Hi, our robotics lab wants ten small mobile robots a year for a class and its experiments. Each one looks for light: it notices which of four sides a new light came from, turns to face it and drives there. It has to work in a room at 400 lx with lamps that bring it up to 1,000 lx at the robot. Students load their programs over a serial lead and should be able to read two lines of text on the robot itself. They also bolt on their own bits from our slotted-block kit, so please keep to that: 15 mm grid, round grooves 4 mm across with a 3 mm mouth and their centre 2.75 mm under the face, 4 mm axles, 2.5 mm plugs.

It runs on indoor floors, over edges of 3 mm and up a 1 in 20 ramp, where it must stay put with the power off. I'd like at least 0.1 m/s, a quarter turn on the spot within a second, and 45 minutes on a charge. It should feel anything 25 mm or taller that it runs into, across its whole width. Somebody will also shove it by the front, so allow for 50 N there. It lives in a box 320 x 200 x 200 mm inside, and should stay under 1.1 kg.

We have a small teaching workshop with plain machines and a soldering bench, and one technician. Students should see how the drive works, and he should be able to swap a motor without taking the gears apart. I can spend about €1,000 a robot on parts and outside work, with nothing on top for tooling. How it's made, and by whom, is up to you.

The designer's answer:

## What the floor and the hands ask

I use x along the robot, with the wheel axis at zero and the nose at minus, and size for the full 1.1 kg.

- **Ramp:** 1.1 x 9.81 / 20 = 0.54 N, which is little.
- **3 mm edge:** this sets the drive. A wheel of 31 mm radius has its contact √(31² − 28²) = 13.3 mm ahead of its axis. With all the weight on two wheels, 10.8 N x 13.3 mm / 2 = 0.07 N m each.
- **Shove:** 50 N on the front sets the structure.
- **Turning:** a quarter turn within a second, with no room to swing.

## Layout

| Choice | Taken | Alternative, and why it loses |
|---|---|---|
| Steering | two driven wheels and a tail castor | a steered axle can't turn on the spot; four driven wheels scrub, which upsets a timed turn |
| Touch | one hinged frame with a rod across the front | two separate flaps tell the side of a hit, but leave a gap in the middle |
| Chassis | printed plate with the kit's slots | flat sheet is cheaper, but a laser can't cut a 4 mm round behind a 3 mm mouth |
| Reduction | worm and two spur stages | see below |

The battery and motors lie behind the axis, so at rest the castor carries a little. Two skids under the nose, 6 mm off the floor, catch a nod before the hanging bumper touches. On entering the ramp the floor rises 76 / 20 = 3.8 mm under the skid's toe, so 2.2 mm remains.

## Slow wheels from a fast motor

A plain 280-size 12 V motor turns at about 7,300 rpm on the 9.2 V it gets. Wheels 62 mm across need 34 rpm for the quarter turn. With some reserve I aim at 40, so the ratio is 26 x 2.6 x 2.6 = 176.

With the same worm stage and 20-tooth pinion, a single spur stage would need a 135-tooth gear on the axle. At module 0.5 its tip radius is 34 mm, and the axle is only 31 mm above the floor. Two stages of 20 to 52 teeth fit, and they repeat the same pinion. A closed bought gearbox would hide the works from the students.

| At each wheel | Needed | Given |
|---|---|---|
| Speed | 0.1 m/s | 7,283 / 176 = 41 rpm, 0.13 m/s |
| Lasting torque | 0.07 N m | 1.69 mN m x 176 x 0.3 = 0.09 N m |
| Peak torque | – | 0.45 N m, at the 0.85 A limit |

The efficiency of 0.3 is an estimate and depends on grease. At the peak the axle gear's teeth carry 0.45 / 0.013 = 35 N. The worm's lead angle is 4.8°, so it should hold the robot without a brake.

The 4 mm axle runs directly in the gear frame. Its outer bearing ends 11.5 mm from the wheel's middle, so half the robot's weight bends it by only 0.06 N m.

## Taking a 50 N shove

Two bars hang from a 4 mm axle and lean 27° forward. The feeler rod joins them 85 mm down, 16 mm above the floor. After 5.5°, or 8 mm at the rod, each bar meets a stop arm, so the switches never carry the shove.

A push square to the bars passes 88 mm from the plate's section at the drives' screws: 50 N x 88 mm = 4.4 N m. The slots leave a spine 30 mm wide and 5.5 mm thick. Alone, less its two screw holes, it has a section modulus of 118 mm³ and would see 37 MPa, close to the strength of printed nylon. A rib 4 mm wide and 13 mm deep under it raises that to about 323 mm³, and the stress falls to 14 MPa.

In a central push each bar takes 25 N x 51 mm / 125 mm³ = 10 MPa. At the rod's very end the near bar takes about 76 N and sees 31 MPa. The rod itself sees a far higher stress there. The far bar holds it back with 25.6 N, which gives up to 25.6 N x 69 mm / 3.2 mm³ = 550 MPa at the clip's groove beside the near bar. Soft 303 would be likely to bend, so this rod is spring-hard stainless 1.4310, which yields above 1,000 MPa. Its grooves are slower to cut.

## Ten a year, and no tooling money

Moulding would suit the grooved shapes, but every shape needs its own tool, and ten robots can't carry that within €1,000 each. Nylon powder printing needs no tools and makes the undercut grooves. Its lugs scatter too much to grip by friction, so each row of blocks becomes one piece, set on two pegs and screwed or bonded. One peg's hole is a slot that points at the other, which takes up scatter in their distance. Gears are machined, and the bores for rods and pins are reamed.

| Pieces | Material | Process |
|---|---|---|
| Plate, posts, skids, nose, bars, gear frames, cases, sensor blocks | PA12 | powder printed; bores for rods and pins reamed |
| Wheel discs, hubs, nuts, castor roller | acetal | turned, milled where needed |
| Worm wheels, spur wheels, axle gears | acetal | turned, hobbed |
| Pinions | brass C360 | turned, hobbed |
| Worms | brass C360 | turned |
| Axles, hinge rod, pins | stainless 303 | cut from bright rod, turned |
| Feeler rod | stainless 1.4310, spring-hard | cut from straightened wire, turned |
| Motor pads | silicone foam | laser-cut |
| Return springs | stainless 304 | coiled |
| Controller board | FR4 | etched, soldered |

Bought parts include motors, O-ring tyres, switches, display, cells and holder, connectors, E-clips and screws. Printing, hobbing, laser-cutting and etching go to outside shops; the lab's workshop can turn, mill, ream, coil the springs, solder and assemble.

## Seeing light

Four phototransistors on a mast look forward, back, left and right, clear of the battery and display. Three more on the nose look ahead. Each passes 1 mA at 1,000 lx through 3.9 kΩ from 5 V, so it reads 3.4 V at 400 lx and 1.1 V at 1,000 lx.

## Supply and leads

I budget 6 W, so 45 minutes takes 4.5 Wh. Eight AA NiMH cells hold 9.6 V x 1.4 Ah = 13.4 Wh. They are charged in place. The main switch cuts the drives.

The mast's loom runs over the battery case to the board, and most of the nose's leads run along the plate's edge. The right motor's lead crosses the tail in a clip, clear of the castor. The loom and motor plugs have their own numbers of ways and shrouded headers, so no sensor plug fits them.

## Building and servicing

1. Screw the mast, tail post, skids and castor block to the plate, and hang the castor.
2. Build and grease each drive on the bench, slide it into the plate's slots and fix it with one screw. Fit the wheels.
3. Build the nose, screw it on and hang the bumper.
4. Fit the battery case, board and display, then the sensors, lamps and leads, and last the cells and the lid.

To swap a motor, free its drive's leads and screw, slide the drive off the plate, undo the motor case's two screws from the rear and unsolder the motor's two links; the gears stay in. The spare motor needs a worm bonded on and a capacitor soldered on beforehand. The gear frame is an open channel, so the gears show once a drive is off the plate.

## Check against the brief

| Target | Verdict |
|---|---|
| Box 320 x 200 x 200 mm | met: 273 long, 170 wide, about 167 high with the leads |
| Under 1.1 kg | to be tested: estimated at 850 g, perhaps 1 kg |
| 0.1 m/s; quarter turn in 1 s | met by calculation: 0.13 m/s; 0.8 s |
| 1 in 20 ramp | met: 2.2 mm clear at the skid |
| 3 mm edges | to be tested: the castor fork, the lowest part beside the wheels and roller, is 5 mm off the floor, but the tyres need a friction of 0.48 |
| Stays put unpowered | to be tested with greased worms |
| 45 minutes | met by calculation |
| Feels 25 mm obstacles over its width | met ahead: the rod is 16 mm up and 170 mm wide, the axle ends 167; a rod of 165 mm would miss 1 mm a side. Nothing feels behind the robot, so my rule for all programs is to reverse only over ground just crossed. In a turn the tail and the rod's ends swing sideways unfelt too: the lab must say if that will do, or tail and nose need bumpers at their sides |
| 50 N shove | met by calculation in the middle, where plate and bars have reserve. Not shown at the rod's ends: the rod sees 550 MPa and yields above 1,000; the near bar has the least reserve, with 31 MPa where printed nylon breaks at about 45. Notches at the rod's groove and the bar's screw hole, and repeated shoves, must still be worked out, and the bar thickened or the rod's grooves moved outside the bars if they call for it |
| Four sides, 400 to 1,000 lx | not shown yet: the inputs saturate near 1,200 lx with a nominal phototransistor, and a keener one may do so below 1,000. The resistors must be sized for the parts' spread |
| Serial loading, two lines of text | two lines met; serial loading missed so far: the board has a place for the socket, but its circuit isn't drawn. It must be drawn, and tried on a breadboard, before the boards are etched |
| Kit grooves, axles, plugs | sizes met as drawn: 15 mm grid, 4 mm grooves with a 3 mm mouth, centred 2.75 mm deep; 4 mm axles, 2.5 mm plugs. Printed grooves scatter as lugs do, so their grip must be tried on a sample and the groove corrected to suit |
| Motor swap, visible drive | swap met, with the drive off the plate. All the gears show only then; on the robot little more than the axle gear does, at the frame's open front. So the view stays open: the lab must accept that, or the gear frame needs a window |
| €1,000 | not costed: prints, gears and boards must be priced before the first order |

I accept these trade-offs, all but the second:
- Both bars move together, so the switches don't tell the side of a hit.
- With the bumper pressed fully back, its bars' ends are only 9 mm off the floor, and in a nod they touch just before the skids do. The bars must end higher, or the skids reach lower.
- There are no encoders. Turns are timed, and the quarter turn needs calibrating.
- The rated torque holds only while the gears are greased.
- There is no emergency stop beyond the main switch.

The model that follows still has no serial circuit. I won't release it until that and the open points above are put right and the price is known.

design.py (build123d, millimetres) builds the pieces and their assembly, and ends with product, the parts list, where each made piece names the folder of its shop programs. Its other words: bodies: what moves as one, the first standing still; joins: how the copies of a body hold; joints: a tree, each at 0 in the pose drawn; stops: copies that meet at the end of a range; couples: gears, screws, belts and cables; followers: pushed along until they touch; rolls: how it runs on the floor; springs: their two ends; cables: drawn only; order: each copy with the way it comes from, and how far; show: about six seconds of the product at work; along: threaded on before the wire is fixed; yearly: how many are made in a year; spec: the ratings, loads, sizes and flows of such a product; drives: what moves each axis. Part 1 of 3:

FILE: design.py
"""Neotaxis robot: a two-wheeled light seeker, built from slotted blocks on a 15 mm grid.

The nose points to -x and the display faces -y (the robot's left). The origin lies on the floor under the middle of the wheel axis.
"""

import functools
import math

from build123d import *


# ---- The block system
GRID = 15
HALF, LONG = GRID / 2, 2 * GRID
EDGE = 0.4  # chamfer on every block
GROOVE_D = 4
GROOVE_MOUTH = 3
GROOVE_DEPTH = 2.75  # face to the centre of the round
# A moulded lug grips by friction, and a sintered one can't: each row of blocks is one piece, set on two pegs and screwed or bonded
PEG_D, PEG_L, PEG_PLAY = 2.5, 3, 0.3
PEG_SLOT = 0.5  # one hole of each pair is this much longer than wide
CORNER = HALF - GROOVE_DEPTH  # middle of the land between two grooves
PEGS, POST_SCREWS = [(CORNER, CORNER), (-CORNER, -CORNER)], [(CORNER, -CORNER), (-CORNER, CORNER)]
LUG_D, LUG_NECK = GROOVE_D - 0.3, GROOVE_MOUTH - 0.4  # the drives slide into the plate on lugs
ANGLE = 30  # of the angle block
ANGLE_R = 17.5  # its apex to the middle of a face
ROD_D, ROD_CHAMFER = 4, 0.4  # all axles and rods
LEAD_IN = 0.3  # at the mouths of the bores
ROD_PRESS_D, ROD_RUN_D = 3.93, 4.1  # reamed
CLIP_D, CLIP_T, CLIP_GROOVE_D, CLIP_GROOVE_W = 7, 0.6, 3.2, 0.65  # E-clip DIN 6799 3.2
END_PLAY = 0.3
TAPPING_PILOT, SCREW_HOLE = 2.3, 3.3  # for the 2.9 mm screws and M3
SMALL_PILOT, SMALL_HOLE, SMALL_HEAD_ROOM = 1.7, 2.6, 5  # for the 2.2 mm screws
TAPPING_L, PILOT_L = 13, 9  # both sizes
INSERT_D, INSERT_L = 4, 4  # M3 heat-set insert
SET_SCREW_D, SET_SCREW_L, ADJUSTER_L = 3, 8, 6

# ---- Wheels
DISC_D, DISC_T = 60, 5.5
TYRE_BORE, TYRE_CORD = 56, 3  # an O-ring in the rim
TYRE_SEAT_D, TYRE_GROOVE_W = TYRE_BORE + 0.4, 2.5  # the groove stretches the ring and grips its sides
AXLE_Z = TYRE_BORE / 2 + TYRE_CORD
DISC_Y = 66.5  # inner face; the far wheel mirrors the near one
DISC_RECESS_R, DISC_RECESS_T = (12.5, 26), 2.5  # in its inner face
SECTORS = 6
NOTCH_W, NOTCH_R = 2.5, 21
WINDOW_L, WINDOW_W, WINDOW_R = 15, 3.5, 22
DISC_HOLE_D, DISC_HOLE_R = 3.2, 16.5
SPIGOT_D, SPIGOT_FLATS, SPIGOT_L, SPIGOT_CORNER = 15, 12, 5.2, 2
SPIGOT_PLAY = 0.1
HUB_D, HUB_T = 19, 7
HUB_BOSS_D, HUB_BOSS_L = 8, 1.5
HUB_THREAD, HUB_PITCH, THREAD_CHAMFER = 10, 1, 0.6  # M10 x 1
HUB_RELIEF_D, HUB_THREAD_Z = 8.4, (6.7, 12.5)
HUB_BORE_D = 4.03  # hub and axle gear slide on by hand
HUB_NOSE_D, HUB_TOP = 7.1, 16.8  # it leads the nut on
NUT_D, NUT_FLANGE, NUT_L = 24, 2, 11.5
NUT_BOSS_D, NUT_TOP_D = 16, 11
NUT_THREAD_L, NUT_CORE_L, NUT_BORE_D = 8.1, 9.7, 7.5
WING_H, WING_T, WING_CORNER, WING_TURN = 10.5, 2.4, 3, -48
AXLE_Y = (12.5, 83.5)  # its two ends
AXLE_FLATS, AXLE_FLAT_L, AXLE_FLAT_DEPTH = (36.5, DISC_Y - HUB_T / 2), 4, 0.5  # for the set screws of gear and hub

# ---- Base plate
PLATE_L, PLATE_W, PLATE_T = 180, 90, 2 * GROOVE_DEPTH
PLATE_FRONT = -75
PLATE_Z = AXLE_Z + GRID
DECK_Z = PLATE_Z + PLATE_T
SLOT_X = [PLATE_FRONT + HALF + GRID * k for k in range(PLATE_L // GRID)]
SLOT_END = 15  # the edge slots stop this far from the middle, and leave a solid spine
PLATE_POCKET = (8, 26, 4)  # under the lands between the slots
RIB_T, RIB = 4, [(PLATE_FRONT + 2, 3), (-45, 13), (35, 13), (75, 1)]  # under the spine, x and depth: it bears the nose and a push on the bumper

# ---- Skids
CLEARANCE, SKID_BEVEL = 6, 3  # they pass a floor's edges and a 1 in 20 ramp, and catch a nod before the feeler rod does
SKID_X, RAKED_BLOCKS = SLOT_X[1], (LONG, HALF)
SKID_SCREWS, SKID_PEGS = [(-43.5, side * 11.5) for side in (-1, 1)], [(-30, side * 11.5) for side in (-1, 1)]
KEEL_POCKET = (10.5, 7.5, 8)

# ---- Drives, about the axle on the unit's middle plane
# Worm, cradle, teeth, gear pins and axle bores are greased as they go in, with a PTFE grease for plastics (NLGI 2)
DRIVE_Y, DRIVE_W = 30, 30
DRIVE_FLOOR = -17.5
FRAME_FRONT, MOTOR_X, CASE_REAR = -12, 48, 89
CHEEK, CHEEK_WEB, FRAME_WALL, FRAME_FLOOR = 4, 2.4, 3, 2
EAR_Y, EAR_D, EAR_H = 11, 8, 8.5  # one screw through the plate holds each drive in its slots
MODULE, PRESSURE_ANGLE, BACKLASH = 0.5, 20, 0.08
PINION_Z, SPUR_Z, WORM_WHEEL_Z = 20, 52, 26
RATIO = WORM_WHEEL_Z * (SPUR_Z / PINION_Z) ** 2  # 176 to 1
CENTRES = MODULE * (PINION_Z + SPUR_Z) / 2
AXLE_TURN = 90 - 6 * 360 / SPUR_Z
RISE = 14  # of the first shaft over the second
SECOND_AT = Vector(CENTRES, 0, 0)
FIRST_AT = SECOND_AT + Vector(CENTRES, 0, 0).rotate(Axis.Y, -RISE)
WORM_PITCH_D, WORM_LEAD = 6, math.pi * MODULE
WORM_D, WORM_ROOT_D = WORM_PITCH_D + 2 * MODULE, WORM_PITCH_D - 2.5 * MODULE
LEAD_ANGLE = math.degrees(math.atan(MODULE / WORM_PITCH_D))  # under 5 degrees: it holds without a brake
MOTOR_Z = FIRST_AT.Z - (WORM_PITCH_D + MODULE * WORM_WHEEL_Z / math.cos(math.radians(LEAD_ANGLE))) / 2
WORM_X = MOTOR_X - 2.5  # its rear end
WORM_HUB_D, WORM_HUB_L, WORM_THREAD_L, WORM_L = 4.6, 4.5, 11, 21
WORM_BORE_D, WORM_BORE_L, JOURNAL_D = 2.03, 7.5, 3  # the motor's shaft stops at the end of the bore
CRADLE_X, CRADLE_T, CRADLE_D = 26.5, 3, 3.1
PIN_D, PIN_PRESS_D, PIN_RUN_D = 3, 2.93, 3.1
PINION_W, SEAT_D, SEAT_GRIP = 7.5, 6, 0.06
WHEEL_W = 4  # worm wheel and spur wheel
SECOND_Y = 9.5  # inboard end of the second shaft's pinion: its spur wheel runs 1.5 clear of the axle gear
AXLE_GEAR_W, AXLE_GEAR_Y = 6, 11
GEAR_NOSE_L, GEAR_HUB_L = 7, 8.5  # the nose keeps its teeth clear of the spur wheel
AXLE_GEAR_L = GEAR_NOSE_L + AXLE_GEAR_W + GEAR_HUB_L
GEAR_BOSS_D, BEARING_BOSS_D = 7, 10
CASE_SCREW_Y, CASE_SCREW_Z, CASE_GRIP, CASE_BOSS_D = 6, 10, TAPPING_L / 2, 6.4  # driven from the rear, so a motor comes out while the gears stay in
MOTOR_D, MOTOR_FLATS, MOTOR_L, MOTOR_CAP = 24.2, 18.3, 30.8, 6  # a 280-size can
MOTOR_BOSS_D, MOTOR_BOSS_H, MOTOR_SHAFT_D, MOTOR_SHAFT_L = 8, 2, 2, 10
MOTOR_PILOT_D = MOTOR_BOSS_D + 0.1
MOTOR_TAB_Y, MOTOR_TAB_L, MOTOR_TAB_T = 8, 3.5, 0.4
PAD_T, PAD_ROOM, PAD_WINDOW = 4, 3, (18, 9)  # firm silicone foam, squeezed by a quarter: 25 N against the worm's 11 N of thrust
CASE_SHOULDER_X, CASE_SHOULDER_T = MOTOR_X + MOTOR_L + PAD_ROOM, 1.4
TAB_WINDOW, SOCKET_WELL = (19, 5), (19, 16)
MOTOR_SOCKET_X, MOTOR_SOCKET_Z = (CASE_SHOULDER_X + CASE_REAR) / 2, (MOTOR_Z - 5.5, MOTOR_Z + 5.5)  # behind the shoulder, 4 from the motor's tabs
BUSH_D, BUSH_SEAT_D, BUSH_L, PLUG_PIN_D = 3.3, 3.23, 7.5, 2.5  # the kit's 2.5 mm plugs and sockets
BUSH_FLANGE_D, BUSH_FLANGE_T = 4.8, 0.5
PLUG_BODY = (7, 6, 8)

# ---- Castor
# Kingpin, thrust washer and roller pin take the drives' grease
CASTOR_X, TRAIL = SLOT_X[-1], 8
ROLLER_D, ROLLER_W, ROLLER_CHAMFER = 18, 7, 1
FORK_CHEEK, FORK_GAP, FORK_CROWN_Z, FORK_CROWN_D = 3.2, ROLLER_W + 0.6, 20, 10
WASHER_D, WASHER_BORE, WASHER_T = 9, 4.3, 0.8
FORK_W = FORK_GAP + 2 * FORK_CHEEK
FORK_TOP = PLATE_Z - GRID - WASHER_T
KINGPIN_L = 28
CASTOR_SCREWS, CASTOR_PEGS = [(0, side * 11) for side in (-1, 1)], [(CORNER, side * GRID) for side in (-1, 1)]

# ---- Nose and bumper
POST_X = SLOT_X[0]
BEAM_X, BEAM_Z = POST_X - GRID, DECK_Z + 3 * GRID  # middle of the nose beam
BEAM_L, NOSE_SENSOR_Y = 9 * GRID, 4 * GRID
FOOT_L, FOOT_W, FOOT_T, FOOT_SCREW_Y, FOOT_INSERT_SINK = 28, 31, 5, 11.5, 0.5
FOOT_HOLE = 3.6  # for M3, ISO 273 coarse
FOOT_SCREWS = [(POST_X + HALF, side * FOOT_SCREW_Y) for side in (-1, 1)]
FOOT_PEGS = [(POST_X - 2.5, side * FOOT_SCREW_Y) for side in (-1, 1)]
HINGE = Vector(-95.5, 0, 92)
SLANT = 27  # of the bars, from upright
BAR_Y, BAR_W, BAR_T, BAR_BACK = 42, 30, 5, 1  # the back face lies 1 behind the line of the rods
BAR_REACH, BAR_FACE = 85, (11, 78)  # down from the hinge: the feeler rod, the flat face
EYE_D, TONGUE_W, BARREL_D, BARREL_W, COLLAR_D = 9, 10, 8, 20, 7
KNUCKLE_BACK, KNUCKLE_RIB = 3.5, (9, 20)  # its rib runs out between these depths
HEEL_Z = (7, 10)  # the rest stop, over the hinge
HINGE_ROD_L, FEELER_ROD_L = 150, 170  # the feeler rod reaches past the axles' ends
BUMPER_TRAVEL = 5.5  # degrees: the switch levers end midway between tripping and their own stop
STRUT_Y = 22.5
ARM_W, ARM_FACE, ARM_BACK, ARM_PAD = 8, 5, 17, (28, 34)  # behind the line of the rods and down from the hinge
SWITCH_DOWN, STRIKER_DOWN = 18, 23  # a set screw in each bar sets its switch
SWITCH_L, SWITCH_H, SWITCH_T, SWITCH_FOOT = 19.8, 10.2, 6.4, 2.9  # subminiature microswitch
SWITCH_PITCH, SWITCH_HOLE, SWITCH_FREE = 9.5, 2.35, 11
SWITCH_TABS = (-8, 0.8, 8)
LEVER_AT, LEVER_L, LEVER_W, LEVER_LIFT, PLUNGER_X = (-8.6, 7.6), 16, 3.6, 12.5, -2.5
SPRING_D, SPRING_WIRE, SPRING_COILS, SPRING_FREE, SPRING_L = 4, 0.3, 8, 17, 11
SPRING_SEAT_D, SPRING_SEAT_DEPTH, SPRING_Y = 4.8, 1.5, (SWITCH_T + ARM_W) / 2

# ---- Mast, sensors and tail lamps
MAST_X = SLOT_X[2]
MAST_TOP = DECK_Z + 6 * GRID
HEAD_AT = Vector(MAST_X + HALF, 0, MAST_TOP + PLATE_T)  # middle of the head's deck
GUSSET_H = 10
HEAD_GAP = 0.3  # between the head's four sensors, and for glue between gusset and mast
SENSOR_PEGS = [(0, side * CORNER) for side in (-1, 1)]  # with the mast's and the carrier's pegs they aim a sensor within 4.5 degrees
EYE_Z = 9  # a sensor's window over its foot
HOOD_SPIGOT_D, HOOD_SPIGOT_L, GLUE_PLAY = 9, 2.5, 0.4
SEAT_PLAY = 0.5
PHOTO_D, PHOTO_FLANGE_D, PHOTO_L, PHOTO_LEG = 5, 5.8, 8.6, 3.5
LEG_PITCH = 2.5
TAIL_X = SLOT_X[-1]
LAMP_BAR_AT = Vector(TAIL_X + HALF, 0, DECK_Z + 4.5 * GRID)
LAMP_BAR_L, LAMP_Y, LAMP_SOCKET_PITCH = 5 * GRID, 2 * GRID, 7
LAMP_CAP_W, LAMP_CAP_T, LAMP_SEAT_D = 14, 3, 6.5
LED_D, LED_FLANGE_D, LED_L, LED_LEG = 3, 3.8, 5.2, 3.5  # 3 mm LED

# ---- Battery
BOX_L, BOX_W, BOX_H, BOX_WALL = 80, 34, 80, 2
BOX_AT = Vector(49.5, 0, DECK_Z)
LID_SCREW_INSET, LID_SCREW_LOW, BOSS_W, BOSS_L = 4.5, 14, 8, 9  # the lower screws clear the wheel
LID_T, VENT = 1.6, (44, 3)
BOX_SCREWS = [(side * (BOX_L / 2 - LID_SCREW_INSET), -8) for side in (-1, 1)]  # from under the plate
HOLDER_L, HOLDER_W, HOLDER_H = 58, 62.5, 31  # 8 x AA, four on each face
CELL_D, CELL_L, CELL_PITCH = 14.3, 50.3, 15
GUIDE_T, GUIDE_Z, GUIDE_PLAY, GUIDE_FLAT, GUIDE_RAMP = 1.2, 12, 0.3, 10, 4  # ramped ribs lead the holder home
BOX_PEGS, CASE_VENT = [(side * LONG, 0) for side in (-1, 1)], (44, 9)
STUD_PITCH, STUD_D, STUD_H = 12.7, (5.8, 8.4), 3.2  # the holder's snap studs, as on a 6LR61 battery
SNAP_AT, SNAP_BODY, SNAP_LIFT = (-11, 8), (25, 13, 5), 0.7
ROOF_RIB_X, LEAD_HOLE, LEAD_HOLES = 4, 3.2, [(0, 73), (-10, 69)]  # y and z: the snap's leads, and those to the switch and the board
FUSE_D, FUSE_T, FUSE_PITCH, FUSE_LEAD, FUSE_WIRE = 10, 3, 5, 8.5, 0.5  # resettable, with radial leads
FUSE_AT, FUSE_WALL = Vector(16.5, -9.5, BOX_H - BOX_WALL), 1.2  # in a pocket under the roof
JACK_AT, JACK_PLAY, JACK_NUT = Vector(30.5, -7.5, BOX_H), 0.4, (10, 2)  # the cells are charged in place, through this socket
JACK_THREAD, JACK_PITCH, JACK_FLATS, JACK_L, JACK_FLANGE = 8, 0.75, 7.3, 12, (10.2, 1.5)  # for a 3.5 x 1.35 plug, centre plus
JACK_MOUTH, JACK_DEEP, JACK_PIN = 3.9, 9, 1.3
JACK_TAGS, JACK_TAG = (0, 2.6, -2.6), (1.6, 0.3, 5)  # centre pin, sleeve, switch
ROCKER_AT, ROCKER_CUT = Vector(-33.5, -4, BOX_H), (8.5, 13.5)  # main switch
PANEL_T = 1.5  # the top wall, where switch and grommet sit
GROMMET_AT, GROMMET_HOLE, GROMMET_BORE, GROMMET_D, GROMMET_LIP = Vector(-22.5, -9.5, BOX_H), 6, 4, 9, 1.5
TIE_AT = GROMMET_AT - Vector(0, 0, 5.5)
TIE_BUNDLE, TIE_W, TIE_T, TIE_HEAD_L, TIE_HEAD_W, TIE_HEAD_H = 2.6, 2.5, 1, 5, 4.7, 3.6
LOOM_CLIP_X, LOOM_Y, LOOM_D = (33, 82), 5, 6.5
LEAD_CLIP_AT, LEAD_CLIP_D = Vector(72, DRIVE_W / 2 - DRIVE_Y, 27), 2.5  # on the left motor's inner side: it grips the right motor's lead, clear of floor and castor

# ---- Controller: places on it are x and z of the robot
BOARD_X, BOARD_Z, BOARD_T = (-38, 100), (54, 126), 1.6
BOARD_Y = -24.4  # its back
BOARD_SCREWS = [(20, 59), (80, 59), (15, 105), (85, 101)]
BOARD_HOLE, STANDOFF_HOLE = 3.2, 2.2  # M3 screws and M2 standoffs
CLAMP_Z = 95.5
CLAMP_LIP, CLAMP_GRIP = 3, 5.5
SINK_AT, SINK, SINK_T, SINK_TAG_Y = (-29, 121), (15, 7, 15), 0.8, -1.5  # round the regulator
SERIAL_AT, SERIAL_PEGS, SERIAL_HOLE = (-27, 110), [(-4.45, side * 3.75) for side in (-1, 1)], 3.25  # 4P4C modular socket for the loading cable
REGULATOR_BACK = 3.15  # TO-220, from its pins
PITCH, TAIL_D, TAIL_HOLE = 2.54, 0.7, 1
LCD_AT, LCD_SIZE, LCD_HOLES, LCD_HOLE = (53, 105), (80, 36), (75, 31), 2.5  # 1602 module
LCD_BEZEL, LCD_VIEW = (71.3, 24.3, 7.6), (64.5, 16)
LCD_WAYS, LCD_PIN_1 = 16, (-32, 15.5)
SOCKET_H, STRIP_H, STANDOFF_AF = 8.5, 2.5, 4
LCD_LIFT = SOCKET_H + STRIP_H
HEADER_BASE, HEADER_T, HOUSING_L, HOUSING_T = 3.2, 5.8, 12.9, 4.8  # keyed 2.54 mm crimp connectors
SHROUD_T = 0.8
PORTS = {  # ways, middle of the pin row, turn on the board, side entry
    "battery": (2, (-13, 113), 0, True),
    "mast": (8, (-10, 86), 0, True),
    "bumper": (8, (-10, 82.3), 180, True),
    "nose": (8, (62, 64), 0, True),
    "loom": (4, (74, 120.5), 0, True),  # its plug stands out over the display
    "motors": (6, (96.5, 70), 90, False),
}
WIRE_D = 1.2

LOW = (Align.CENTER, Align.CENTER, Align.MIN)
HIGH = (Align.CENTER, Align.CENTER, Align.MAX)
X, Y, Z = Vector(1, 0, 0), Vector(0, 1, 0), Vector(0, 0, 1)
DOWN_BAR, BEHIND_BAR = -Z.rotate(Axis.Y, SLANT), X.rotate(Axis.Y, SLANT)
DOWN_STRUT, BEHIND_STRUT = -Z.rotate(Axis.Y, ANGLE), X.rotate(Axis.Y, ANGLE)
ANGLE_FOOT = (BEHIND_STRUT - X) * ANGLE_R  # an angle block's lower face, from its upper one
SIDES = {"left": -1, "right": 1}


def at(origin, z=Z, x=None):
    """The place whose z and x axes point these ways."""
    return Plane(origin, x_dir=x if x is not None else Y if abs(Vector(z).Y) < 0.5 else X, z_dir=z).location


def on_bumper(behind, down):
    return HINGE + BEHIND_BAR * behind + DOWN_BAR * down


def side_view(*points):
    return [(p.X, p.Z) for p in points]


def row(ways):
    return [(k - (ways - 1) / 2) * PITCH for k in range(ways)]


# ---- Blocks
def keyhole(d, neck):
    with BuildSketch(Plane.XZ) as section:
        with Locations((0, -GROOVE_DEPTH)):
            Circle(d / 2)
        Rectangle(neck, GROOVE_DEPTH, align=(Align.CENTER, Align.MAX))
    return section.sketch


@functools.cache
def lug():
    """Hangs under z = 0. Its head is round both ways, so it leads itself into a groove along x or y."""
    with BuildPart() as head:
        extrude(keyhole(LUG_D, LUG_NECK), LUG_D, both=True)
        extrude(keyhole(LUG_D, LUG_NECK).rotate(Axis.Z, 90), LUG_D, both=True, mode=Mode.INTERSECT)
    return head.part


@functools.cache
def groove(length, through=False):
    """The room of a groove along y under z = 0; a through slot opens on both faces of a plate."""
    with BuildPart() as room:
        extrude(keyhole(GROOVE_D, GROOVE_MOUTH), length / 2, both=True)
        if through:
            Box(GROOVE_MOUTH, length, PLATE_T, align=HIGH)
    return room.part


@functools.cache
def peg():
    """Hangs under z = 0."""
    with BuildPart() as pin:
        Cylinder(PEG_D / 2, PEG_L, align=HIGH)
        chamfer(pin.edges().sort_by(Axis.Z)[0], EDGE)
    return pin.part


def peg_holes(pair):
    """The room of two pegs under z = 0: a slot that points at a round hole. The hole locates the piece, and the slot aims it."""
    slot, hole = [Vector(spot) for spot in pair]
    d, way = PEG_D + PEG_PLAY, hole - slot
    with BuildPart() as room:
        with BuildSketch(Plane.XY.offset(-LEAD_IN)) as section:
            with Locations(slot):
                SlotCenterToCenter(PEG_SLOT, d, rotation=math.degrees(math.atan2(way.Y, way.X)))
            with Locations(hole):
                Circle(d / 2)
        extrude(amount=LEAD_IN - PEG_L - 0.5)
        extrude(section.sketch, LEAD_IN, taper=-45)
    return room.part


@functools.cache
def blank(width, length):
    with BuildPart() as piece:
        Box(GRID, width, length, align=LOW)
        chamfer(piece.edges(), EDGE)
    return piece.part


def blocks(*lengths, grooved=(X, Y, -X, -Y), end_groove=False):
    """A row of blocks up from z = 0, with a seam between each two and a groove along these sides; the end groove runs along y."""
    total = sum(lengths)
    with BuildPart() as piece:
        for k, length in enumerate(lengths):
            with Locations(Z * sum(lengths[:k])):
                add(blank(GRID, length))
        with Locations(*[at(way * HALF + Z * (total / 2), way, way.cross(Z)) for way in grooved]):
            add(groove(total), mode=Mode.SUBTRACT)
        if end_groove:
            with Locations(Z * total):
                add(groove(GRID), mode=Mode.SUBTRACT)
    return piece.part


def insert_seat(length, sink=0):
    """The room of an insert under z = 0, and of its screw beyond the shoulder."""
    with BuildPart() as room:
        Cylinder(INSERT_D / 2, INSERT_L + sink, align=HIGH)
        Cylinder(SCREW_HOLE / 2, length, align=HIGH)
    return room.part


def post(*lengths):
    """Stands on two pegs, and is screwed from under the plate; two pegs of the next piece stand in its top."""
    with BuildPart() as piece:
        add(blocks(*lengths))
        with Locations(*PEGS):
            add(peg())
        with Locations(Z * sum(lengths)):
            add(peg_holes(PEGS), mode=Mode.SUBTRACT)
        with Locations(*POST_SCREWS):
            Cylinder(SMALL_PILOT / 2, PILOT_L, align=LOW, mode=Mode.SUBTRACT)
    return piece.part


def make_mast():
    with BuildPart() as mast:
        add(post(LONG, LONG, LONG))
        with Locations(at((0, -HALF, CLAMP_Z - DECK_Z), -Y)):  # seat of the board clamp
            add(peg_holes(PEGS), mode=Mode.SUBTRACT)
            with Locations(POST_SCREWS[1]):
                Cylinder(SMALL_PILOT / 2, PILOT_L, align=HIGH, mode=Mode.SUBTRACT)
    return mast.part


def make_tail_post():
    return post(LONG, LONG)


def make_block_15():
    """Tops the tail post, and carries the lamp bar on its rear face."""
    with BuildPart() as piece:
        add(blocks(GRID, end_groove=True))
        with Locations(*PEGS):
            add(peg())
        with Locations(at((HALF, 0, HALF), X)):
            add(peg_holes(PEGS), mode=Mode.SUBTRACT)
    return piece.part


def make_strut():
    """Backs the right bar when it bends."""
    with BuildPart() as strut:
        add(blocks(*RAKED_BLOCKS, end_groove=True))
        with Locations(*PEGS):
            add(peg())
    return strut.part


def wedge():
    """An angle block under z = 0."""
    with BuildPart() as piece:
        with BuildSketch(Plane.XZ):
            Polygon(*side_view(X * HALF, -X * HALF, ANGLE_FOOT - BEHIND_STRUT * HALF, ANGLE_FOOT + BEHIND_STRUT * HALF), align=None)
        extrude(amount=HALF, both=True)
        chamfer(piece.edges(), EDGE)
    return piece.part


def rib(play=0):
    """Hangs under z = 0."""
    with BuildPart() as web:
        with BuildSketch(Plane.XZ):
            Polygon((RIB[0][0], 0), *[(x, -depth - play) for x, depth in RIB], (RIB[-1][0], 0), align=None)
        extrude(amount=RIB_T / 2 + play, both=True)
    return web.part


POSTS = [(MAST_X, 0), (TAIL_X, 0)]


def about(centres, offsets):
    return [(cx + x, cy + y) for cx, cy in centres for x, y in offsets]


def make_base_plate():
    reach, box, castor = PLATE_W / 2 - SLOT_END, [(BOX_AT.X, 0)], [(CASTOR_X, 0)]
    with BuildPart() as plate:
        with Locations(X * (PLATE_FRONT + PLATE_L / 2)):
            Box(PLATE_L, PLATE_W, PLATE_T, align=HIGH)
        chamfer(plate.edges(), EDGE)
        with Locations(*[(x, side * (SLOT_END + reach / 2), 0) for x in SLOT_X for side in (-1, 1)]):
            add(groove(reach, through=True), mode=Mode.SUBTRACT)
        with Locations(*[(x + HALF, side * (SLOT_END + reach / 2), -PLATE_T) for x in SLOT_X[:-1] for side in (-1, 1)]):
            Box(*PLATE_POCKET, align=LOW, mode=Mode.SUBTRACT)
        with Locations((0, -EAR_Y), (0, EAR_Y), *SKID_SCREWS, *about(box, BOX_SCREWS), *about(castor, CASTOR_SCREWS)):
            Hole(SCREW_HOLE / 2)
        with Locations(*about(POSTS, POST_SCREWS)):
            Hole(SMALL_HOLE / 2)
        for pair in (FOOT_PEGS, *[about([centre], PEGS) for centre in POSTS], about(box, BOX_PEGS)):
            add(peg_holes(pair), mode=Mode.SUBTRACT)
        with Locations(at(-Z * PLATE_T, -Z, X)):
            for pair in (SKID_PEGS, about(castor, CASTOR_PEGS)):
                add(peg_holes(pair), mode=Mode.SUBTRACT)
        with Locations(*[at((x, y, -PLATE_T), -Z) for x, y in FOOT_SCREWS]):  # the nose's screws pull their inserts against a shoulder
            add(insert_seat(PLATE_T, FOOT_INSERT_SINK), mode=Mode.SUBTRACT)
        with Locations(-Z * PLATE_T):
            add(rib())
    return plate.part


def make_skid_frame():
    """Leg, foot, raked skid and two keels; it straddles the plate's rib, and its soles are bevelled both ways."""
    edge, keel_front = -PLATE_W / 2, SKID_X - HALF
    with BuildPart() as frame:
        with Locations(at((POST_X, edge + HALF, PLATE_Z), -Z, X)):  # leg
            add(blocks(PLATE_Z - CLEARANCE - GRID, GRID))
        with Locations(at((POST_X, edge + GRID, CLEARANCE + HALF), Y, Z)):  # foot, with a plain sole
            add(blocks(GRID, HALF, grooved=(X, Y, -Y)))
        with BuildSketch(Plane.XZ.offset(-edge)), Locations(*[(POST_X + side * HALF, CLEARANCE) for side in (-1, 1)]):
            RegularPolygon(SKID_BEVEL, 4)
        extrude(amount=edge, mode=Mode.SUBTRACT)
        with Locations((SKID_X, 0, PLATE_Z)):
            add(wedge())
            with Locations(at(ANGLE_FOOT, DOWN_STRUT, BEHIND_STRUT)):
                add(blocks(*RAKED_BLOCKS))
        Box(2 * PLATE_L, PLATE_W, CLEARANCE, align=LOW, mode=Mode.SUBTRACT)
        for side in (-1, 1):
            with Locations(at((keel_front, side * GRID, PLATE_Z - HALF), X, Y)):
                add(blocks(GRID, LONG, grooved=(X * side, -Y)))
            with Locations(*[(x, side * (HALF + 2 + KEEL_POCKET[1] / 2), PLATE_Z) for x in (SKID_X, SLOT_X[3])]):  # cored out
                Box(*KEEL_POCKET, align=HIGH, mode=Mode.SUBTRACT)
        with Locations(Z * PLATE_Z):
            add(rib(END_PLAY), mode=Mode.SUBTRACT)
            with Locations(*SKID_SCREWS):
                Cylinder(TAPPING_PILOT / 2, PILOT_L, align=HIGH, mode=Mode.SUBTRACT)
        with Locations(*[at((x, y, PLATE_Z), -Z) for x, y in SKID_PEGS]):
            add(peg())
    return frame.part


def rod(d, length, *grooves):
    """grooves: where each one for an E-clip begins."""
    with BuildPart() as bar:
        Cylinder(d / 2, length, align=LOW)
        chamfer(bar.edges().filter_by(GeomType.CIRCLE), ROD_CHAMFER * d / ROD_D)
        for z in grooves:
            with Locations(Z * z):
                Cylinder(d / 2, CLIP_GROOVE_W, align=LOW, mode=Mode.SUBTRACT)
                Cylinder(CLIP_GROOVE_D / 2, CLIP_GROOVE_W, align=LOW)
    return bar.part


# ---- Wheels
def double_d(play):
    with BuildSketch() as section:
        Circle((SPIGOT_D + play) / 2)
        Rectangle(SPIGOT_FLATS + play, 2 * SPIGOT_D, mode=Mode.INTERSECT)
        fillet(section.vertices(), SPIGOT_CORNER)
    return section.sketch


def make_wheel_disc():
    with BuildPart() as disc:
        Cylinder(DISC_D / 2, DISC_T, align=LOW)
        chamfer(disc.edges().filter_by(GeomType.CIRCLE), LEAD_IN)
        with BuildSketch(Plane.XY.offset(DISC_T / 2)):  # tyre groove
            Circle(DISC_D / 2)
            Circle(TYRE_SEAT_D / 2, mode=Mode.SUBTRACT)
        extrude(amount=TYRE_GROOVE_W / 2, both=True, mode=Mode.SUBTRACT)
        with BuildSketch():
            Circle(DISC_RECESS_R[1])
            Circle(DISC_RECESS_R[0], mode=Mode.SUBTRACT)
        extrude(amount=DISC_RECESS_T, mode=Mode.SUBTRACT)
        with BuildSketch():
            with PolarLocations(DISC_D / 2, SECTORS):
                SlotOverall(DISC_D - 2 * NOTCH_R, NOTCH_W)
            with PolarLocations(WINDOW_R, SECTORS, 180 / SECTORS):
                SlotOverall(WINDOW_L, WINDOW_W, rotation=90)
            with PolarLocations(DISC_HOLE_R, SECTORS, 180 / SECTORS):
                Circle(DISC_HOLE_D / 2)
        extrude(amount=DISC_T, mode=Mode.SUBTRACT)
        extrude(double_d(SPIGOT_PLAY), DISC_T, mode=Mode.SUBTRACT)
    return disc.part


def make_tyre():
    with BuildPart() as ring:
        Torus((TYRE_BORE + TYRE_CORD) / 2, TYRE_CORD / 2)
    return ring.part


def make_wheel_hub():
    """The disc lies on z = 0, keyed on the spigot. A set screw on the axle's flat drives the hub and keeps it on."""
    start, end = HUB_THREAD_Z
    with BuildPart() as hub:
        with BuildSketch(Plane.XZ):
            Polygon((0, -HUB_T - HUB_BOSS_L), (HUB_BOSS_D / 2, -HUB_T - HUB_BOSS_L), (HUB_BOSS_D / 2, -HUB_T), (HUB_D / 2, -HUB_T), (HUB_D / 2, 0),
                    (HUB_RELIEF_D / 2, 0), (HUB_RELIEF_D / 2, start), (HUB_THREAD / 2, start), (HUB_THREAD / 2, end - THREAD_CHAMFER), (HUB_THREAD / 2 - THREAD_CHAMFER, end),
                    (HUB_NOSE_D / 2, end), (HUB_NOSE_D / 2, HUB_TOP - LEAD_IN), (HUB_NOSE_D / 2 - LEAD_IN, HUB_TOP), (0, HUB_TOP), align=None)
        revolve(axis=Axis.Z)
        extrude(double_d(0), SPIGOT_L)
        with Locations(-Z * (HUB_T + HUB_BOSS_L)):
            add(bore(HUB_BORE_D, HUB_T + HUB_BOSS_L + HUB_TOP), mode=Mode.SUBTRACT)
        with Locations(at(Z * HUB_SCREW_Z, X)):
            Cylinder(SET_SCREW_D / 2, HUB_D, align=LOW, mode=Mode.SUBTRACT)
    return hub.part


HUB_SCREW_Z = AXLE_FLATS[1] - DISC_Y
AXLE_GROOVE_Y = DRIVE_Y - DRIVE_W / 2 - END_PLAY - CLIP_GROOVE_W


def make_hub_nut():
    """Its flange, its only seat, clamps the disc on the hub; two wings take the fingers."""
    core = (HUB_THREAD - HUB_PITCH) / 2
    with BuildPart() as nut:
        Cylinder(NUT_D / 2, WING_H, align=LOW)
        fillet(nut.edges().sort_by(Axis.Z)[-1], WING_CORNER)
        Box(NUT_D, WING_T, WING_H, align=LOW, mode=Mode.INTERSECT)
        Cylinder(NUT_D / 2, NUT_FLANGE, align=LOW)
        with Locations(Z * NUT_FLANGE):
            Cone(NUT_BOSS_D / 2, NUT_TOP_D / 2, NUT_L - NUT_FLANGE, align=LOW)
        with BuildSketch(Plane.XZ):
            Polygon((0, 0), (HUB_THREAD / 2, 0), (HUB_THREAD / 2, NUT_THREAD_L), (core, NUT_THREAD_L), (core, NUT_CORE_L), (NUT_BORE_D / 2, NUT_CORE_L), (NUT_BORE_D / 2, NUT_L), (0, NUT_L), align=None)
        revolve(axis=Axis.Z, mode=Mode.SUBTRACT)
    return nut.part


def make_wheel_axle():
    with BuildPart() as axle:
        add(rod(ROD_D, AXLE_Y[1] - AXLE_Y[0], AXLE_GROOVE_Y - AXLE_Y[0]))
        with Locations(*[(ROD_D - AXLE_FLAT_DEPTH, 0, y - AXLE_Y[0]) for y in AXLE_FLATS]):
            Box(ROD_D, ROD_D, AXLE_FLAT_L, mode=Mode.SUBTRACT)
    return axle.part


# ---- Gearing
def teeth(count, helix=0):
    """Involute outline with a tooth on +x."""
    pitch_r = MODULE * count / 2 / math.cos(math.radians(helix))
    base_r, root_r, tip_r = pitch_r * math.cos(math.radians(PRESSURE_ANGLE)), pitch_r - 1.25 * MODULE, pitch_r + MODULE

    def involute(r):
        angle = math.acos(min(base_r / r, 1))
        return math.degrees(math.tan(angle) - angle)

    half = 90 / count - math.degrees(BACKLASH / 2 / pitch_r) + involute(pitch_r)
    flank = [(root_r, half - involute(root_r) + math.degrees(0.2 * MODULE / root_r))]  # flared at the root
    flank += [(r, half - involute(r)) for r in ((root_r + pitch_r) / 2, pitch_r, tip_r)]
    with BuildSketch() as outline:
        with BuildLine():
            for k in range(count):
                rising, falling, following = [[(X * r).rotate(Axis.Z, 360 * n / count + side * angle) for r, angle in flank] for n, side in ((k, -1), (k, 1), (k + 1, -1))]
                Spline(rising)
                Line(rising[-1], falling[-1])
                Spline(falling)
                Line(falling[0], following[0])
        make_face()
    return outline.sketch


def bore(d, length, lead=LEAD_IN):
    """The room of a hole from z = 0 up, with a lead-in at both ends."""
    with BuildPart() as room:
        with BuildSketch(Plane.XZ):
            Polygon((0, 0), (d / 2 + lead, 0), (d / 2, lead), (d / 2, length - lead), (d / 2 + lead, length), (0, length), align=None)
        revolve(axis=Axis.Z)
    return room.part


def make_pinion():
    """Runs on its pin; a wheel is pressed on the knurled seat, against the teeth."""
    with BuildPart() as pinion:
        Cylinder((SEAT_D + SEAT_GRIP) / 2, WHEEL_W, align=LOW)
        chamfer(pinion.edges().sort_by(Axis.Z)[0], LEAD_IN)
        extrude(teeth(PINION_Z).moved(Location(Z * WHEEL_W)), PINION_W)
        add(bore(PIN_RUN_D, WHEEL_W + PINION_W), mode=Mode.SUBTRACT)
    return pinion.part


def make_gear_pin():
    """Knurled at its top end, which enters the frame last."""
    return rod(PIN_D, DRIVE_W)


def make_spur_wheel():
    with BuildPart() as wheel:
        extrude(teeth(SPUR_Z), WHEEL_W)
        add(bore(SEAT_D, WHEEL_W), mode=Mode.SUBTRACT)
    return wheel.part


def make_worm_wheel():
    twist = math.degrees(WHEEL_W * math.sin(math.radians(LEAD_ANGLE)) / (MODULE * WORM_WHEEL_Z / 2))
    with BuildPart() as wheel:
        add(Solid.extrude_linear_with_rotation(teeth(WORM_WHEEL_Z, LEAD_ANGLE).face().rotate(Axis.Z, -twist / 2), (0, 0, 0), Z * WHEEL_W, twist))
        add(bore(SEAT_D, WHEEL_W), mode=Mode.SUBTRACT)
    return wheel.part


SET_SCREW_Z = AXLE_FLATS[0] - DRIVE_Y + AXLE_GEAR_Y  # in the axle gear


def make_axle_gear():
    with BuildPart() as gear:
        extrude(teeth(SPUR_Z).moved(Location(Z * GEAR_NOSE_L)), AXLE_GEAR_W)
        Cylinder(GEAR_BOSS_D / 2, GEAR_NOSE_L, align=LOW)
        with Locations(Z * AXLE_GEAR_L):
            Cylinder(HUB_D / 2, GEAR_HUB_L, align=HIGH)
        add(bore(HUB_BORE_D, AXLE_GEAR_L), mode=Mode.SUBTRACT)
        with Locations(at(Z * SET_SCREW_Z, X)):
            Cylinder(SET_SCREW_D / 2, HUB_D, align=LOW, mode=Mode.SUBTRACT)
    return gear.part


WORM_GAP_ROOT = WORM_LEAD / 2 - 2.5 * MODULE * math.tan(math.radians(PRESSURE_ANGLE))  # width of the groove's floor
WORM_MESH_Z = WORM_X - FIRST_AT.X  # a groove lies on +x here


def make_worm():
    """One start, right-handed; bonded on the motor's shaft at z = 0 with retaining compound, its far end runs in the frame's cradle."""
    first = WORM_MESH_Z - 5 * WORM_LEAD
    outside = WORM_D / 2 + 0.1
    flare = (outside - WORM_ROOT_D / 2) * math.tan(math.radians(PRESSURE_ANGLE))
    with BuildPart() as turn:
        with BuildSketch(Plane.XZ):
            Polygon((WORM_ROOT_D / 2, -WORM_GAP_ROOT / 2), (outside, -WORM_GAP_ROOT / 2 - flare), (outside, WORM_GAP_ROOT / 2 + flare), (WORM_ROOT_D / 2, WORM_GAP_ROOT / 2), align=None)
        sweep(path=Edge.make_helix(WORM_LEAD, WORM_LEAD, WORM_PITCH_D / 2), is_frenet=True)
    with BuildPart() as worm:
        with Locations(Z * WORM_HUB_L):
            Cylinder(WORM_D / 2, WORM_THREAD_L, align=LOW)
        for k in range(10):
            with Locations(Z * (first + k * WORM_LEAD)):
                add(turn.part, mode=Mode.SUBTRACT)
        Cylinder(WORM_HUB_D / 2, WORM_HUB_L, align=LOW)
        add(rod(JOURNAL_D, WORM_L))
        Cylinder(WORM_BORE_D / 2, WORM_BORE_L, align=LOW, mode=Mode.SUBTRACT)
        Cone(WORM_BORE_D / 2 + LEAD_IN, WORM_BORE_D / 2, LEAD_IN, align=LOW, mode=Mode.SUBTRACT)
    return worm.part


# ---- Drive housings
AXLE_BOSS_END = DISC_Y - HUB_T - HUB_BOSS_L - END_PLAY - DRIVE_Y  # outboard of the unit's middle
FRAME_LUGS = [(x, y) for x in (SLOT_X[4], SLOT_X[6]) for y in (-(DRIVE_W - CHEEK) / 2, (DRIVE_W - CHEEK) / 2)]
GEAR_ROOM = {"first": (FIRST_AT, -WHEEL_W / 2, WHEEL_W / 2 + PINION_W), "second": (SECOND_AT, SECOND_Y - WHEEL_W - PINION_W, SECOND_Y)}
AXLE_GEAR_ROOM = (X * 0, AXLE_GEAR_Y - AXLE_GEAR_L, AXLE_GEAR_Y)


def make_left_gear_frame():
    """An open channel; the base plate closes it. The wheel lies toward -y."""
    inner = DRIVE_W / 2 - CHEEK_WEB
    with BuildPart() as frame:
        with BuildSketch(Plane.XZ) as cheek:
            Polygon((FRAME_FRONT, DRIVE_FLOOR), (MOTOR_X, DRIVE_FLOOR), (MOTOR_X, GRID), (FRAME_FRONT, GRID), align=None)
            fillet(cheek.vertices().group_by(Axis.Y)[0].sort_by(Axis.X)[0], 10)
        extrude(amount=DRIVE_W / 2, both=True)
        chamfer(frame.faces().filter_by(Axis.Y).edges(), EDGE)
        with Locations((MOTOR_X - FRAME_WALL, 0, DRIVE_FLOOR + FRAME_FLOOR)):  # each cheek keeps a rail along its top
            Box(2 * MOTOR_X, DRIVE_W - 2 * CHEEK, 3 * GRID, align=(Align.MAX, Align.CENTER, Align.MIN), mode=Mode.SUBTRACT)
            Box(2 * MOTOR_X, 2 * inner, GRID - CHEEK - DRIVE_FLOOR - FRAME_FLOOR, align=(Align.MAX, Align.CENTER, Align.MIN), mode=Mode.SUBTRACT)
        with Locations((CRADLE_X, -inner, DRIVE_FLOOR + FRAME_FLOOR)):  # cradle for the worm's end
            Box(CRADLE_T, inner + WORM_D / 2, MOTOR_Z + WORM_D / 2 - DRIVE_FLOOR - FRAME_FLOOR, align=(Align.CENTER, Align.MIN, Align.MIN))
        for centre, near, far in [*GEAR_ROOM.values(), AXLE_GEAR_ROOM]:  # every gear lies between two thrust bosses
            with Locations(at(centre - Y * inner, Y)):
                Cylinder(GEAR_BOSS_D / 2, inner + near - END_PLAY, align=LOW)
            with Locations(at(centre + Y * inner, -Y)):
                Cylinder(GEAR_BOSS_D / 2, inner - far - END_PLAY, align=LOW)
        with Locations(*[at(centre - Y * (DRIVE_W / 2), Y) for centre in (FIRST_AT, SECOND_AT)]):
            add(bore(PIN_PRESS_D, DRIVE_W), mode=Mode.SUBTRACT)
        with Locations(at(-Y * AXLE_BOSS_END, Y)):  # outer bearing, close to the wheel
            Cylinder(BEARING_BOSS_D / 2, AXLE_BOSS_END - inner, align=LOW)
            add(bore(ROD_RUN_D, AXLE_BOSS_END + DRIVE_W / 2), mode=Mode.SUBTRACT)
        with Locations(at((MOTOR_X - FRAME_WALL, 0, MOTOR_Z), X)):
            add(bore(MOTOR_PILOT_D, FRAME_WALL), mode=Mode.SUBTRACT)
        with Locations(at((CRADLE_X - CRADLE_T / 2, 0, MOTOR_Z), X)):
            add(bore(CRADLE_D, CRADLE_T), mode=Mode.SUBTRACT)
        with Locations(*[at((MOTOR_X, side * CASE_SCREW_Y, CASE_SCREW_Z), X) for side in (-1, 1)]):
            Cylinder(CASE_BOSS_D / 2, CASE_GRIP, align=HIGH)
            Cylinder(TAPPING_PILOT / 2, CASE_GRIP, align=HIGH, mode=Mode.SUBTRACT)
        with BuildSketch(Plane.XY.offset(GRID)), Locations((0, DRIVE_Y - EAR_Y)):  # ear
            RectangleRounded(EAR_D, EAR_D + 4, 1.5)
            Circle(TAPPING_PILOT / 2, mode=Mode.SUBTRACT)
        extrude(amount=-EAR_H)
        with Locations(*[at((x, y, GRID), -Z) for x, y in FRAME_LUGS]):
            add(lug())
    return frame.part


def make_right_gear_frame():
    with BuildPart() as frame:
        add(make_left_gear_frame())
        mirror(about=Plane.XZ, mode=Mode.REPLACE)
    return frame.part


def can_section(less, plane):
    with BuildSketch(plane) as outline:
        Circle((MOTOR_D - less) / 2)
        Rectangle(2 * MOTOR_D, MOTOR_FLATS - less, mode=Mode.INTERSECT)
    return outline.sketch


def make_motor_case():
    """Slides over the motor; a foam pad on its shoulder presses the can against the gear frame. The open rear vents it and shows the tabs."""
    length, mouth, rear = CASE_REAR - MOTOR_X, *[Plane((x, 0, MOTOR_Z), x_dir=Y, z_dir=X) for x in (MOTOR_X, CASE_REAR)]
    with BuildPart() as case:
        with Locations((MOTOR_X, 0, DRIVE_FLOOR)):
            Box(length, DRIVE_W, GRID - DRIVE_FLOOR, align=(Align.MIN, Align.CENTER, Align.MIN))
        chamfer(case.edges(), EDGE)
        extrude(can_section(-0.5, mouth), CASE_SHOULDER_X - MOTOR_X, mode=Mode.SUBTRACT)
        with BuildSketch(rear):
            RectangleRounded(*TAB_WINDOW, 1)
        extrude(amount=-length, mode=Mode.SUBTRACT)
        with BuildSketch(rear):
            RectangleRounded(*SOCKET_WELL, 0.5)
        extrude(amount=CASE_SHOULDER_X + CASE_SHOULDER_T - CASE_REAR, mode=Mode.SUBTRACT)
        with Locations(*[at((MOTOR_X + length / 2 - 2, side * DRIVE_W / 2, HALF), Y * side, Z) for side in (-1, 1)]):
            add(groove(length - 4), mode=Mode.SUBTRACT)
        with Locations((MOTOR_X, 0, MOTOR_Z)):  # cored out
            Box(MOTOR_L - MOTOR_CAP - 2, DRIVE_W - 3.6, MOTOR_FLATS, align=(Align.MIN, Align.CENTER, Align.CENTER), mode=Mode.SUBTRACT)
        with BuildSketch(rear), Locations((0, CASE_SCREW_Z - MOTOR_Z)):  # way for the screws and their driver
            SlotCenterToCenter(2 * CASE_SCREW_Y, CASE_BOSS_D)
        extrude(amount=CASE_GRIP - length, mode=Mode.SUBTRACT)
        with Locations(*[at((MOTOR_X, side * CASE_SCREW_Y, CASE_SCREW_Z), X) for side in (-1, 1)]):
            Cylinder(SCREW_HOLE / 2, CASE_GRIP, align=LOW, mode=Mode.SUBTRACT)
        with Locations(*[at((MOTOR_SOCKET_X, -DRIVE_W / 2, z), Y) for z in MOTOR_SOCKET_Z]):
            add(bore(BUSH_SEAT_D, DRIVE_W), mode=Mode.SUBTRACT)
        with Locations(*[at((x, 0, GRID), -Z) for x in (SLOT_X[8], SLOT_X[10])]):
            add(lug())
    return case.part


def make_motor_pad():
    """At its free thickness; the window clears the motor's rear bush and tabs."""
    with BuildPart() as pad:
        with BuildSketch():
            add(can_section(0, Plane.XY))
            SlotOverall(*PAD_WINDOW, mode=Mode.SUBTRACT)
        extrude(amount=PAD_T)
    return pad.part


def make_motor():
    with BuildPart() as motor:
        extrude(can_section(0, Plane.XY), MOTOR_CAP - MOTOR_L)
        fillet(motor.faces().sort_by(Axis.Z)[-1].edges(), 0.9)
        extrude(can_section(1, Plane.XY.offset(-MOTOR_L)), MOTOR_CAP)
        Cylinder(MOTOR_BOSS_D / 2, MOTOR_BOSS_H, align=LOW)
        Cylinder(MOTOR_SHAFT_D / 2 + 0.02, 2 * MOTOR_BOSS_H + 2, mode=Mode.SUBTRACT)
        with Locations(-Z * MOTOR_L):
            Cylinder(MOTOR_BOSS_D / 2, MOTOR_TAB_L / 2, align=HIGH)  # rear bush
            with GridLocations(2 * MOTOR_TAB_Y, 0, 2, 1):
                Box(MOTOR_TAB_T, 2.4, MOTOR_TAB_L, align=HIGH)
    return motor.part


def make_motor_shaft():
    with BuildPart() as shaft:
        with Locations(Z * MOTOR_SHAFT_L):
            Cylinder(MOTOR_SHAFT_D / 2, MOTOR_SHAFT_L + MOTOR_BOSS_H + 0.9, align=HIGH)
        chamfer(shaft.edges().group_by(Axis.Z)[-1], 0.2)
    return shaft.part


def make_capacitor():
    with BuildPart() as capacitor:
        Cylinder(2, 1.6)
        Cylinder(0.25, 2 * MOTOR_TAB_Y - MOTOR_TAB_T, rotation=(0, 90, 0))
    return capacitor.part


def make_socket_bush():
    """Its flange takes the push of the plug."""
    with BuildPart() as bush:
        Cylinder(BUSH_D / 2, BUSH_L, align=HIGH)
        Cylinder(BUSH_FLANGE_D / 2, BUSH_FLANGE_T, align=LOW)
        Hole(PLUG_PIN_D / 2 - 0.015)
    return bush.part


def make_kit_plug():
    """Split pin under z = 0; the lead enters from the side and the screw on top clamps it."""
    with BuildPart() as plug:
        Box(*PLUG_BODY, align=LOW)
        chamfer(plug.edges().filter_by(Axis.Z) + plug.edges().group_by(Axis.Z)[-1], 0.8)
        with Locations(Z * (PLUG_BODY[2] / 2)):
            Cylinder(0.9, PLUG_BODY[0], rotation=(0, 90, 0), mode=Mode.SUBTRACT)
        with Locations(Z * PLUG_BODY[2]):
            Cylinder(1.6, 1, align=LOW)
            with Locations(Z * 0.4):
                Box(0.6, 4, 1, align=LOW, mode=Mode.SUBTRACT)
        Cylinder(PLUG_PIN_D / 2, BUSH_L - 0.5, align=HIGH)
    return plug.part


# ---- Castor
def make_castor_block():
    """Lies across the plate's tail, with the kingpin in its middle and the two tail beams behind it."""
    with BuildPart() as piece:
        add(blank(3 * GRID, GRID))
        add(bore(ROD_PRESS_D, GRID), mode=Mode.SUBTRACT)
        with Locations(*[at((0, side * 3 * HALF, HALF), Y * side) for side in (-1, 1)]):
            add(groove(GRID), mode=Mode.SUBTRACT)
        with Locations(*[at((HALF, side * GRID, HALF), X, Z) for side in (-1, 1)]):
            add(blocks(LONG, end_groove=True))
        with Locations(Z * GRID):
            with Locations(*CASTOR_SCREWS):
                Cylinder(TAPPING_PILOT / 2, PILOT_L, align=HIGH, mode=Mode.SUBTRACT)
            with Locations(*POST_SCREWS):  # room for the heads of the tail post's screws
                Box(GRID - 2 * CORNER, SMALL_HEAD_ROOM, PEG_L, align=HIGH, mode=Mode.SUBTRACT)
        with Locations(*[at((x, y, GRID), -Z) for x, y in CASTOR_PEGS]):
            add(peg())
    return piece.part


def make_castor_fork():
    axis = (TRAIL, ROLLER_D / 2)
    with BuildPart() as fork:
        with BuildSketch(Plane.XZ) as cheek:
            with Locations(axis):
                Circle(4)
            with Locations((0, FORK_CROWN_Z + 2)):
                Rectangle(FORK_CROWN_D + 2, 4)
            make_hull(cheek.edges())
        extrude(amount=FORK_W / 2, both=True)
        with Locations(Z * FORK_CROWN_Z):
            Box(4 * TRAIL, FORK_GAP, FORK_CROWN_Z, align=HIGH, mode=Mode.SUBTRACT)
            Cylinder(FORK_CROWN_D / 2, FORK_TOP - FORK_CROWN_Z, align=LOW)
            add(bore(ROD_RUN_D, FORK_TOP - FORK_CROWN_Z), mode=Mode.SUBTRACT)
        with Locations(at((axis[0], -FORK_W / 2, axis[1]), Y)):
            add(bore(PIN_PRESS_D, FORK_W), mode=Mode.SUBTRACT)
    return fork.part


def make_castor_roller():
    with BuildPart() as roller:
        Cylinder(ROLLER_D / 2, ROLLER_W, align=LOW)
        chamfer(roller.edges().filter_by(GeomType.CIRCLE), ROLLER_CHAMFER)
        add(bore(PIN_RUN_D, ROLLER_W), mode=Mode.SUBTRACT)
    return roller.part


def make_roller_pin():
    """Knurled at its top end, which enters the fork last."""
    return rod(PIN_D, FORK_W)


KINGPIN_FOOT, KINGPIN_GROOVE_Z = PLATE_Z - KINGPIN_L, FORK_CROWN_Z - END_PLAY - CLIP_GROOVE_W


def make_kingpin():
    """Its knurled top is driven into the block; the fork hangs on an E-clip."""
    return rod(ROD_D, KINGPIN_L, KINGPIN_GROOVE_Z - KINGPIN_FOOT)


def make_thrust_washer():
    with BuildPart() as washer:
        Cylinder(WASHER_D / 2, WASHER_T, align=LOW)
        Hole(WASHER_BORE / 2)
    return washer.part


# ---- Nose and bumper
STRUT_AT = Vector(BEAM_X, STRUT_Y, BEAM_Z - HALF)
STRUT = at(STRUT_AT + ANGLE_FOOT, DOWN_STRUT, BEHIND_STRUT)
STRIKER_TIP = BAR_BACK - BAR_T + ADJUSTER_L
SWITCH_AT = on_bumper(STRIKER_TIP + SWITCH_FREE, SWITCH_DOWN)
SWITCH_SCREWS = [SWITCH_AT + DOWN_BAR * (side * SWITCH_PITCH / 2) for side in (-1, 1)]
ARM_Y = BAR_Y - SPRING_Y
SPRING_AT = on_bumper(BAR_BACK - SPRING_SEAT_DEPTH, SWITCH_DOWN)
HINGE_GROOVE_Y = BAR_Y + BAR_W / 2 - EDGE + END_PLAY
HINGE_GROOVES = (HINGE_ROD_L / 2 - HINGE_GROOVE_Y - CLIP_GROOVE_W, HINGE_ROD_L / 2 + HINGE_GROOVE_Y)
FEELER_GROOVE_Y = BAR_Y - BAR_W / 2 - END_PLAY

FEELER_GROOVES = (FEELER_ROD_L / 2 - FEELER_GROOVE_Y, FEELER_ROD_L / 2 + FEELER_GROOVE_Y - CLIP_GROOVE_W)


def make_nose_frame():
    # Post, beam, hinge eyes and stop arms are one piece in place of a row of blocks, as no sintered lug bears a push on the bumper
    front, back, under = BEAM_X - HALF, BEAM_X + HALF, BEAM_Z - HALF
    pad = [HINGE + (BEHIND_BAR * BAR_BACK + DOWN_BAR * down).rotate(Axis.Y, -BUMPER_TRAVEL) for down in ARM_PAD]
    arm = [on_bumper(ARM_FACE, 8), on_bumper(ARM_FACE, ARM_PAD[0] - 2), *pad, on_bumper(ARM_BACK, ARM_PAD[1] - 2)]
    with BuildPart() as nose:
        with Locations((BEAM_X, 0, BEAM_Z)):
            Box(GRID, BEAM_L, GRID)
            chamfer(nose.edges(), EDGE)
            with Locations(at(-X * HALF, -X, Z)):
                add(groove(BEAM_L), mode=Mode.SUBTRACT)
            with Locations(*[(0, side * NOSE_SENSOR_Y / 2, HALF) for side in (-1, 1)]):  # between the sensors' seats
                add(groove(NOSE_SENSOR_Y - GRID), mode=Mode.SUBTRACT)
            with Locations(*[(0, k * NOSE_SENSOR_Y, HALF) for k in (-1, 0, 1)]):
                add(peg_holes(SENSOR_PEGS), mode=Mode.SUBTRACT)
        with BuildSketch(Plane.XZ):  # post
            Polygon((back, DECK_Z), (back + GRID, DECK_Z), (back + GRID, under), (back - EDGE, BEAM_Z + 5), (front + EDGE, under + EDGE), (front + EDGE, under), (back, under - GRID), align=None)
        extrude(amount=HALF, both=True)
        with Locations(*[at((POST_X, side * HALF, under - GRID), Y * side) for side in (-1, 1)]):
            add(groove(2 * GRID - 5), mode=Mode.SUBTRACT)
        with Locations((PLATE_FRONT, 0, DECK_Z)):
            Box(FOOT_L, FOOT_W, FOOT_T, align=(Align.MIN, Align.CENTER, Align.MIN))
        with Locations(*[(x, y, DECK_Z) for x, y in FOOT_SCREWS]):
            Cylinder(FOOT_HOLE / 2, FOOT_T, align=LOW, mode=Mode.SUBTRACT)
        with Locations(*[(x, y, DECK_Z) for x, y in FOOT_PEGS]):
            add(peg())
        with Locations(STRUT_AT):
            add(wedge())
        with Locations(STRUT):
            add(peg_holes(PEGS), mode=Mode.SUBTRACT)
        for side in (-1, 1):
            with BuildSketch(Plane.XZ.offset(-side * BAR_Y)):  # hinge eye
                with Locations(*side_view(HINGE)):
                    Circle(EYE_D / 2)
                Polygon((front + 5, under + EDGE), (front + 5, BEAM_Z + 5), (front - 2, BEAM_Z + 5), (HINGE.X - 3, HINGE.Z + 3), (HINGE.X, under + EDGE), align=None)
            extrude(amount=TONGUE_W / 2, both=True)
            with BuildSketch(Plane.XZ.offset(-side * ARM_Y)):  # the arm carries switch and spring, and its pad stops the bar
                Polygon((back, under + 1), (front, under + 1), *side_view(*arm), (back, under - 8), align=None)
            extrude(amount=ARM_W / 2, both=True)
            with Locations(at(HINGE + Y * (side * BAR_Y - TONGUE_W / 2), Y)):
                add(bore(ROD_RUN_D, TONGUE_W), mode=Mode.SUBTRACT)
            with Locations(*[at(screw + Y * (side * ARM_Y), Y) for screw in SWITCH_SCREWS]):
                Cylinder(SMALL_PILOT / 2, ARM_W, mode=Mode.SUBTRACT)
            with Locations(at(SPRING_AT + Y * (side * ARM_Y), BEHIND_BAR)):
                Cylinder(SPRING_SEAT_D / 2, SPRING_L, align=LOW, mode=Mode.SUBTRACT)
    return nose.part


def make_bumper_bar():
    """Hangs along -z from the hinge, its back toward +x. The heels rest on the nose beam; two spring seats let it serve either side."""
    heel = [Vector(BEAM_X - HALF - HINGE.X, 0, z).rotate(Axis.Y, -SLANT) for z in HEEL_Z]
    front, fork = BAR_BACK - BAR_T, TONGUE_W / 2 + END_PLAY
    with BuildPart() as bar:
        with Locations((BAR_BACK, 0, -BAR_FACE[0])):
            Box(BAR_T, BAR_W, BAR_FACE[1] - BAR_FACE[0], align=(Align.MAX, Align.CENTER, Align.MAX))
        chamfer(bar.edges(), EDGE)
        with BuildSketch(Plane.XZ.offset(fork)):
            Circle(EYE_D / 2)
            Polygon((front, -KNUCKLE_RIB[1]), (BAR_BACK, -KNUCKLE_RIB[1]), (KNUCKLE_BACK, -KNUCKLE_RIB[0]), (KNUCKLE_BACK, 0), *side_view(*heel, heel[1] + Vector(-5, 0, -1.5)), (front, 0), align=None)
        knuckle = extrude(amount=BAR_W / 2 - EDGE - fork)
        mirror(knuckle, about=Plane.XZ)
        with BuildSketch(Plane.XZ):
            with Locations((0, -BAR_REACH)):
                Circle(BARREL_D / 2)
            Polygon((front, 1 - BAR_FACE[1]), (front, -BAR_REACH), (BAR_BACK, -BAR_REACH), (BAR_BACK, 1 - BAR_FACE[1]), align=None)
        extrude(amount=BARREL_W / 2, both=True)
        with Locations(at(Y * (EDGE - BAR_W / 2), Y)):
            add(bore(ROD_RUN_D, BAR_W - 2 * EDGE), mode=Mode.SUBTRACT)
        with Locations(at((0, -BAR_W / 2, -BAR_REACH), Y)):  # the feeler rod slides in freely, so each bar finds its own place on the hinge
            Cylinder(COLLAR_D / 2, BAR_W, align=LOW)
            add(bore(ROD_RUN_D, BAR_W), mode=Mode.SUBTRACT)
        with Locations(*[at((BAR_BACK - SPRING_SEAT_DEPTH, side * SPRING_Y, -SWITCH_DOWN), X) for side in (-1, 1)]):
            Cylinder(SPRING_SEAT_D / 2, BAR_T, align=LOW, mode=Mode.SUBTRACT)
        with Locations(at((BAR_BACK, 0, -STRIKER_DOWN), X)):
            add(insert_seat(BAR_T), mode=Mode.SUBTRACT)
    return bar.part


def make_hinge_rod():
    return rod(ROD_D, HINGE_ROD_L, *HINGE_GROOVES)
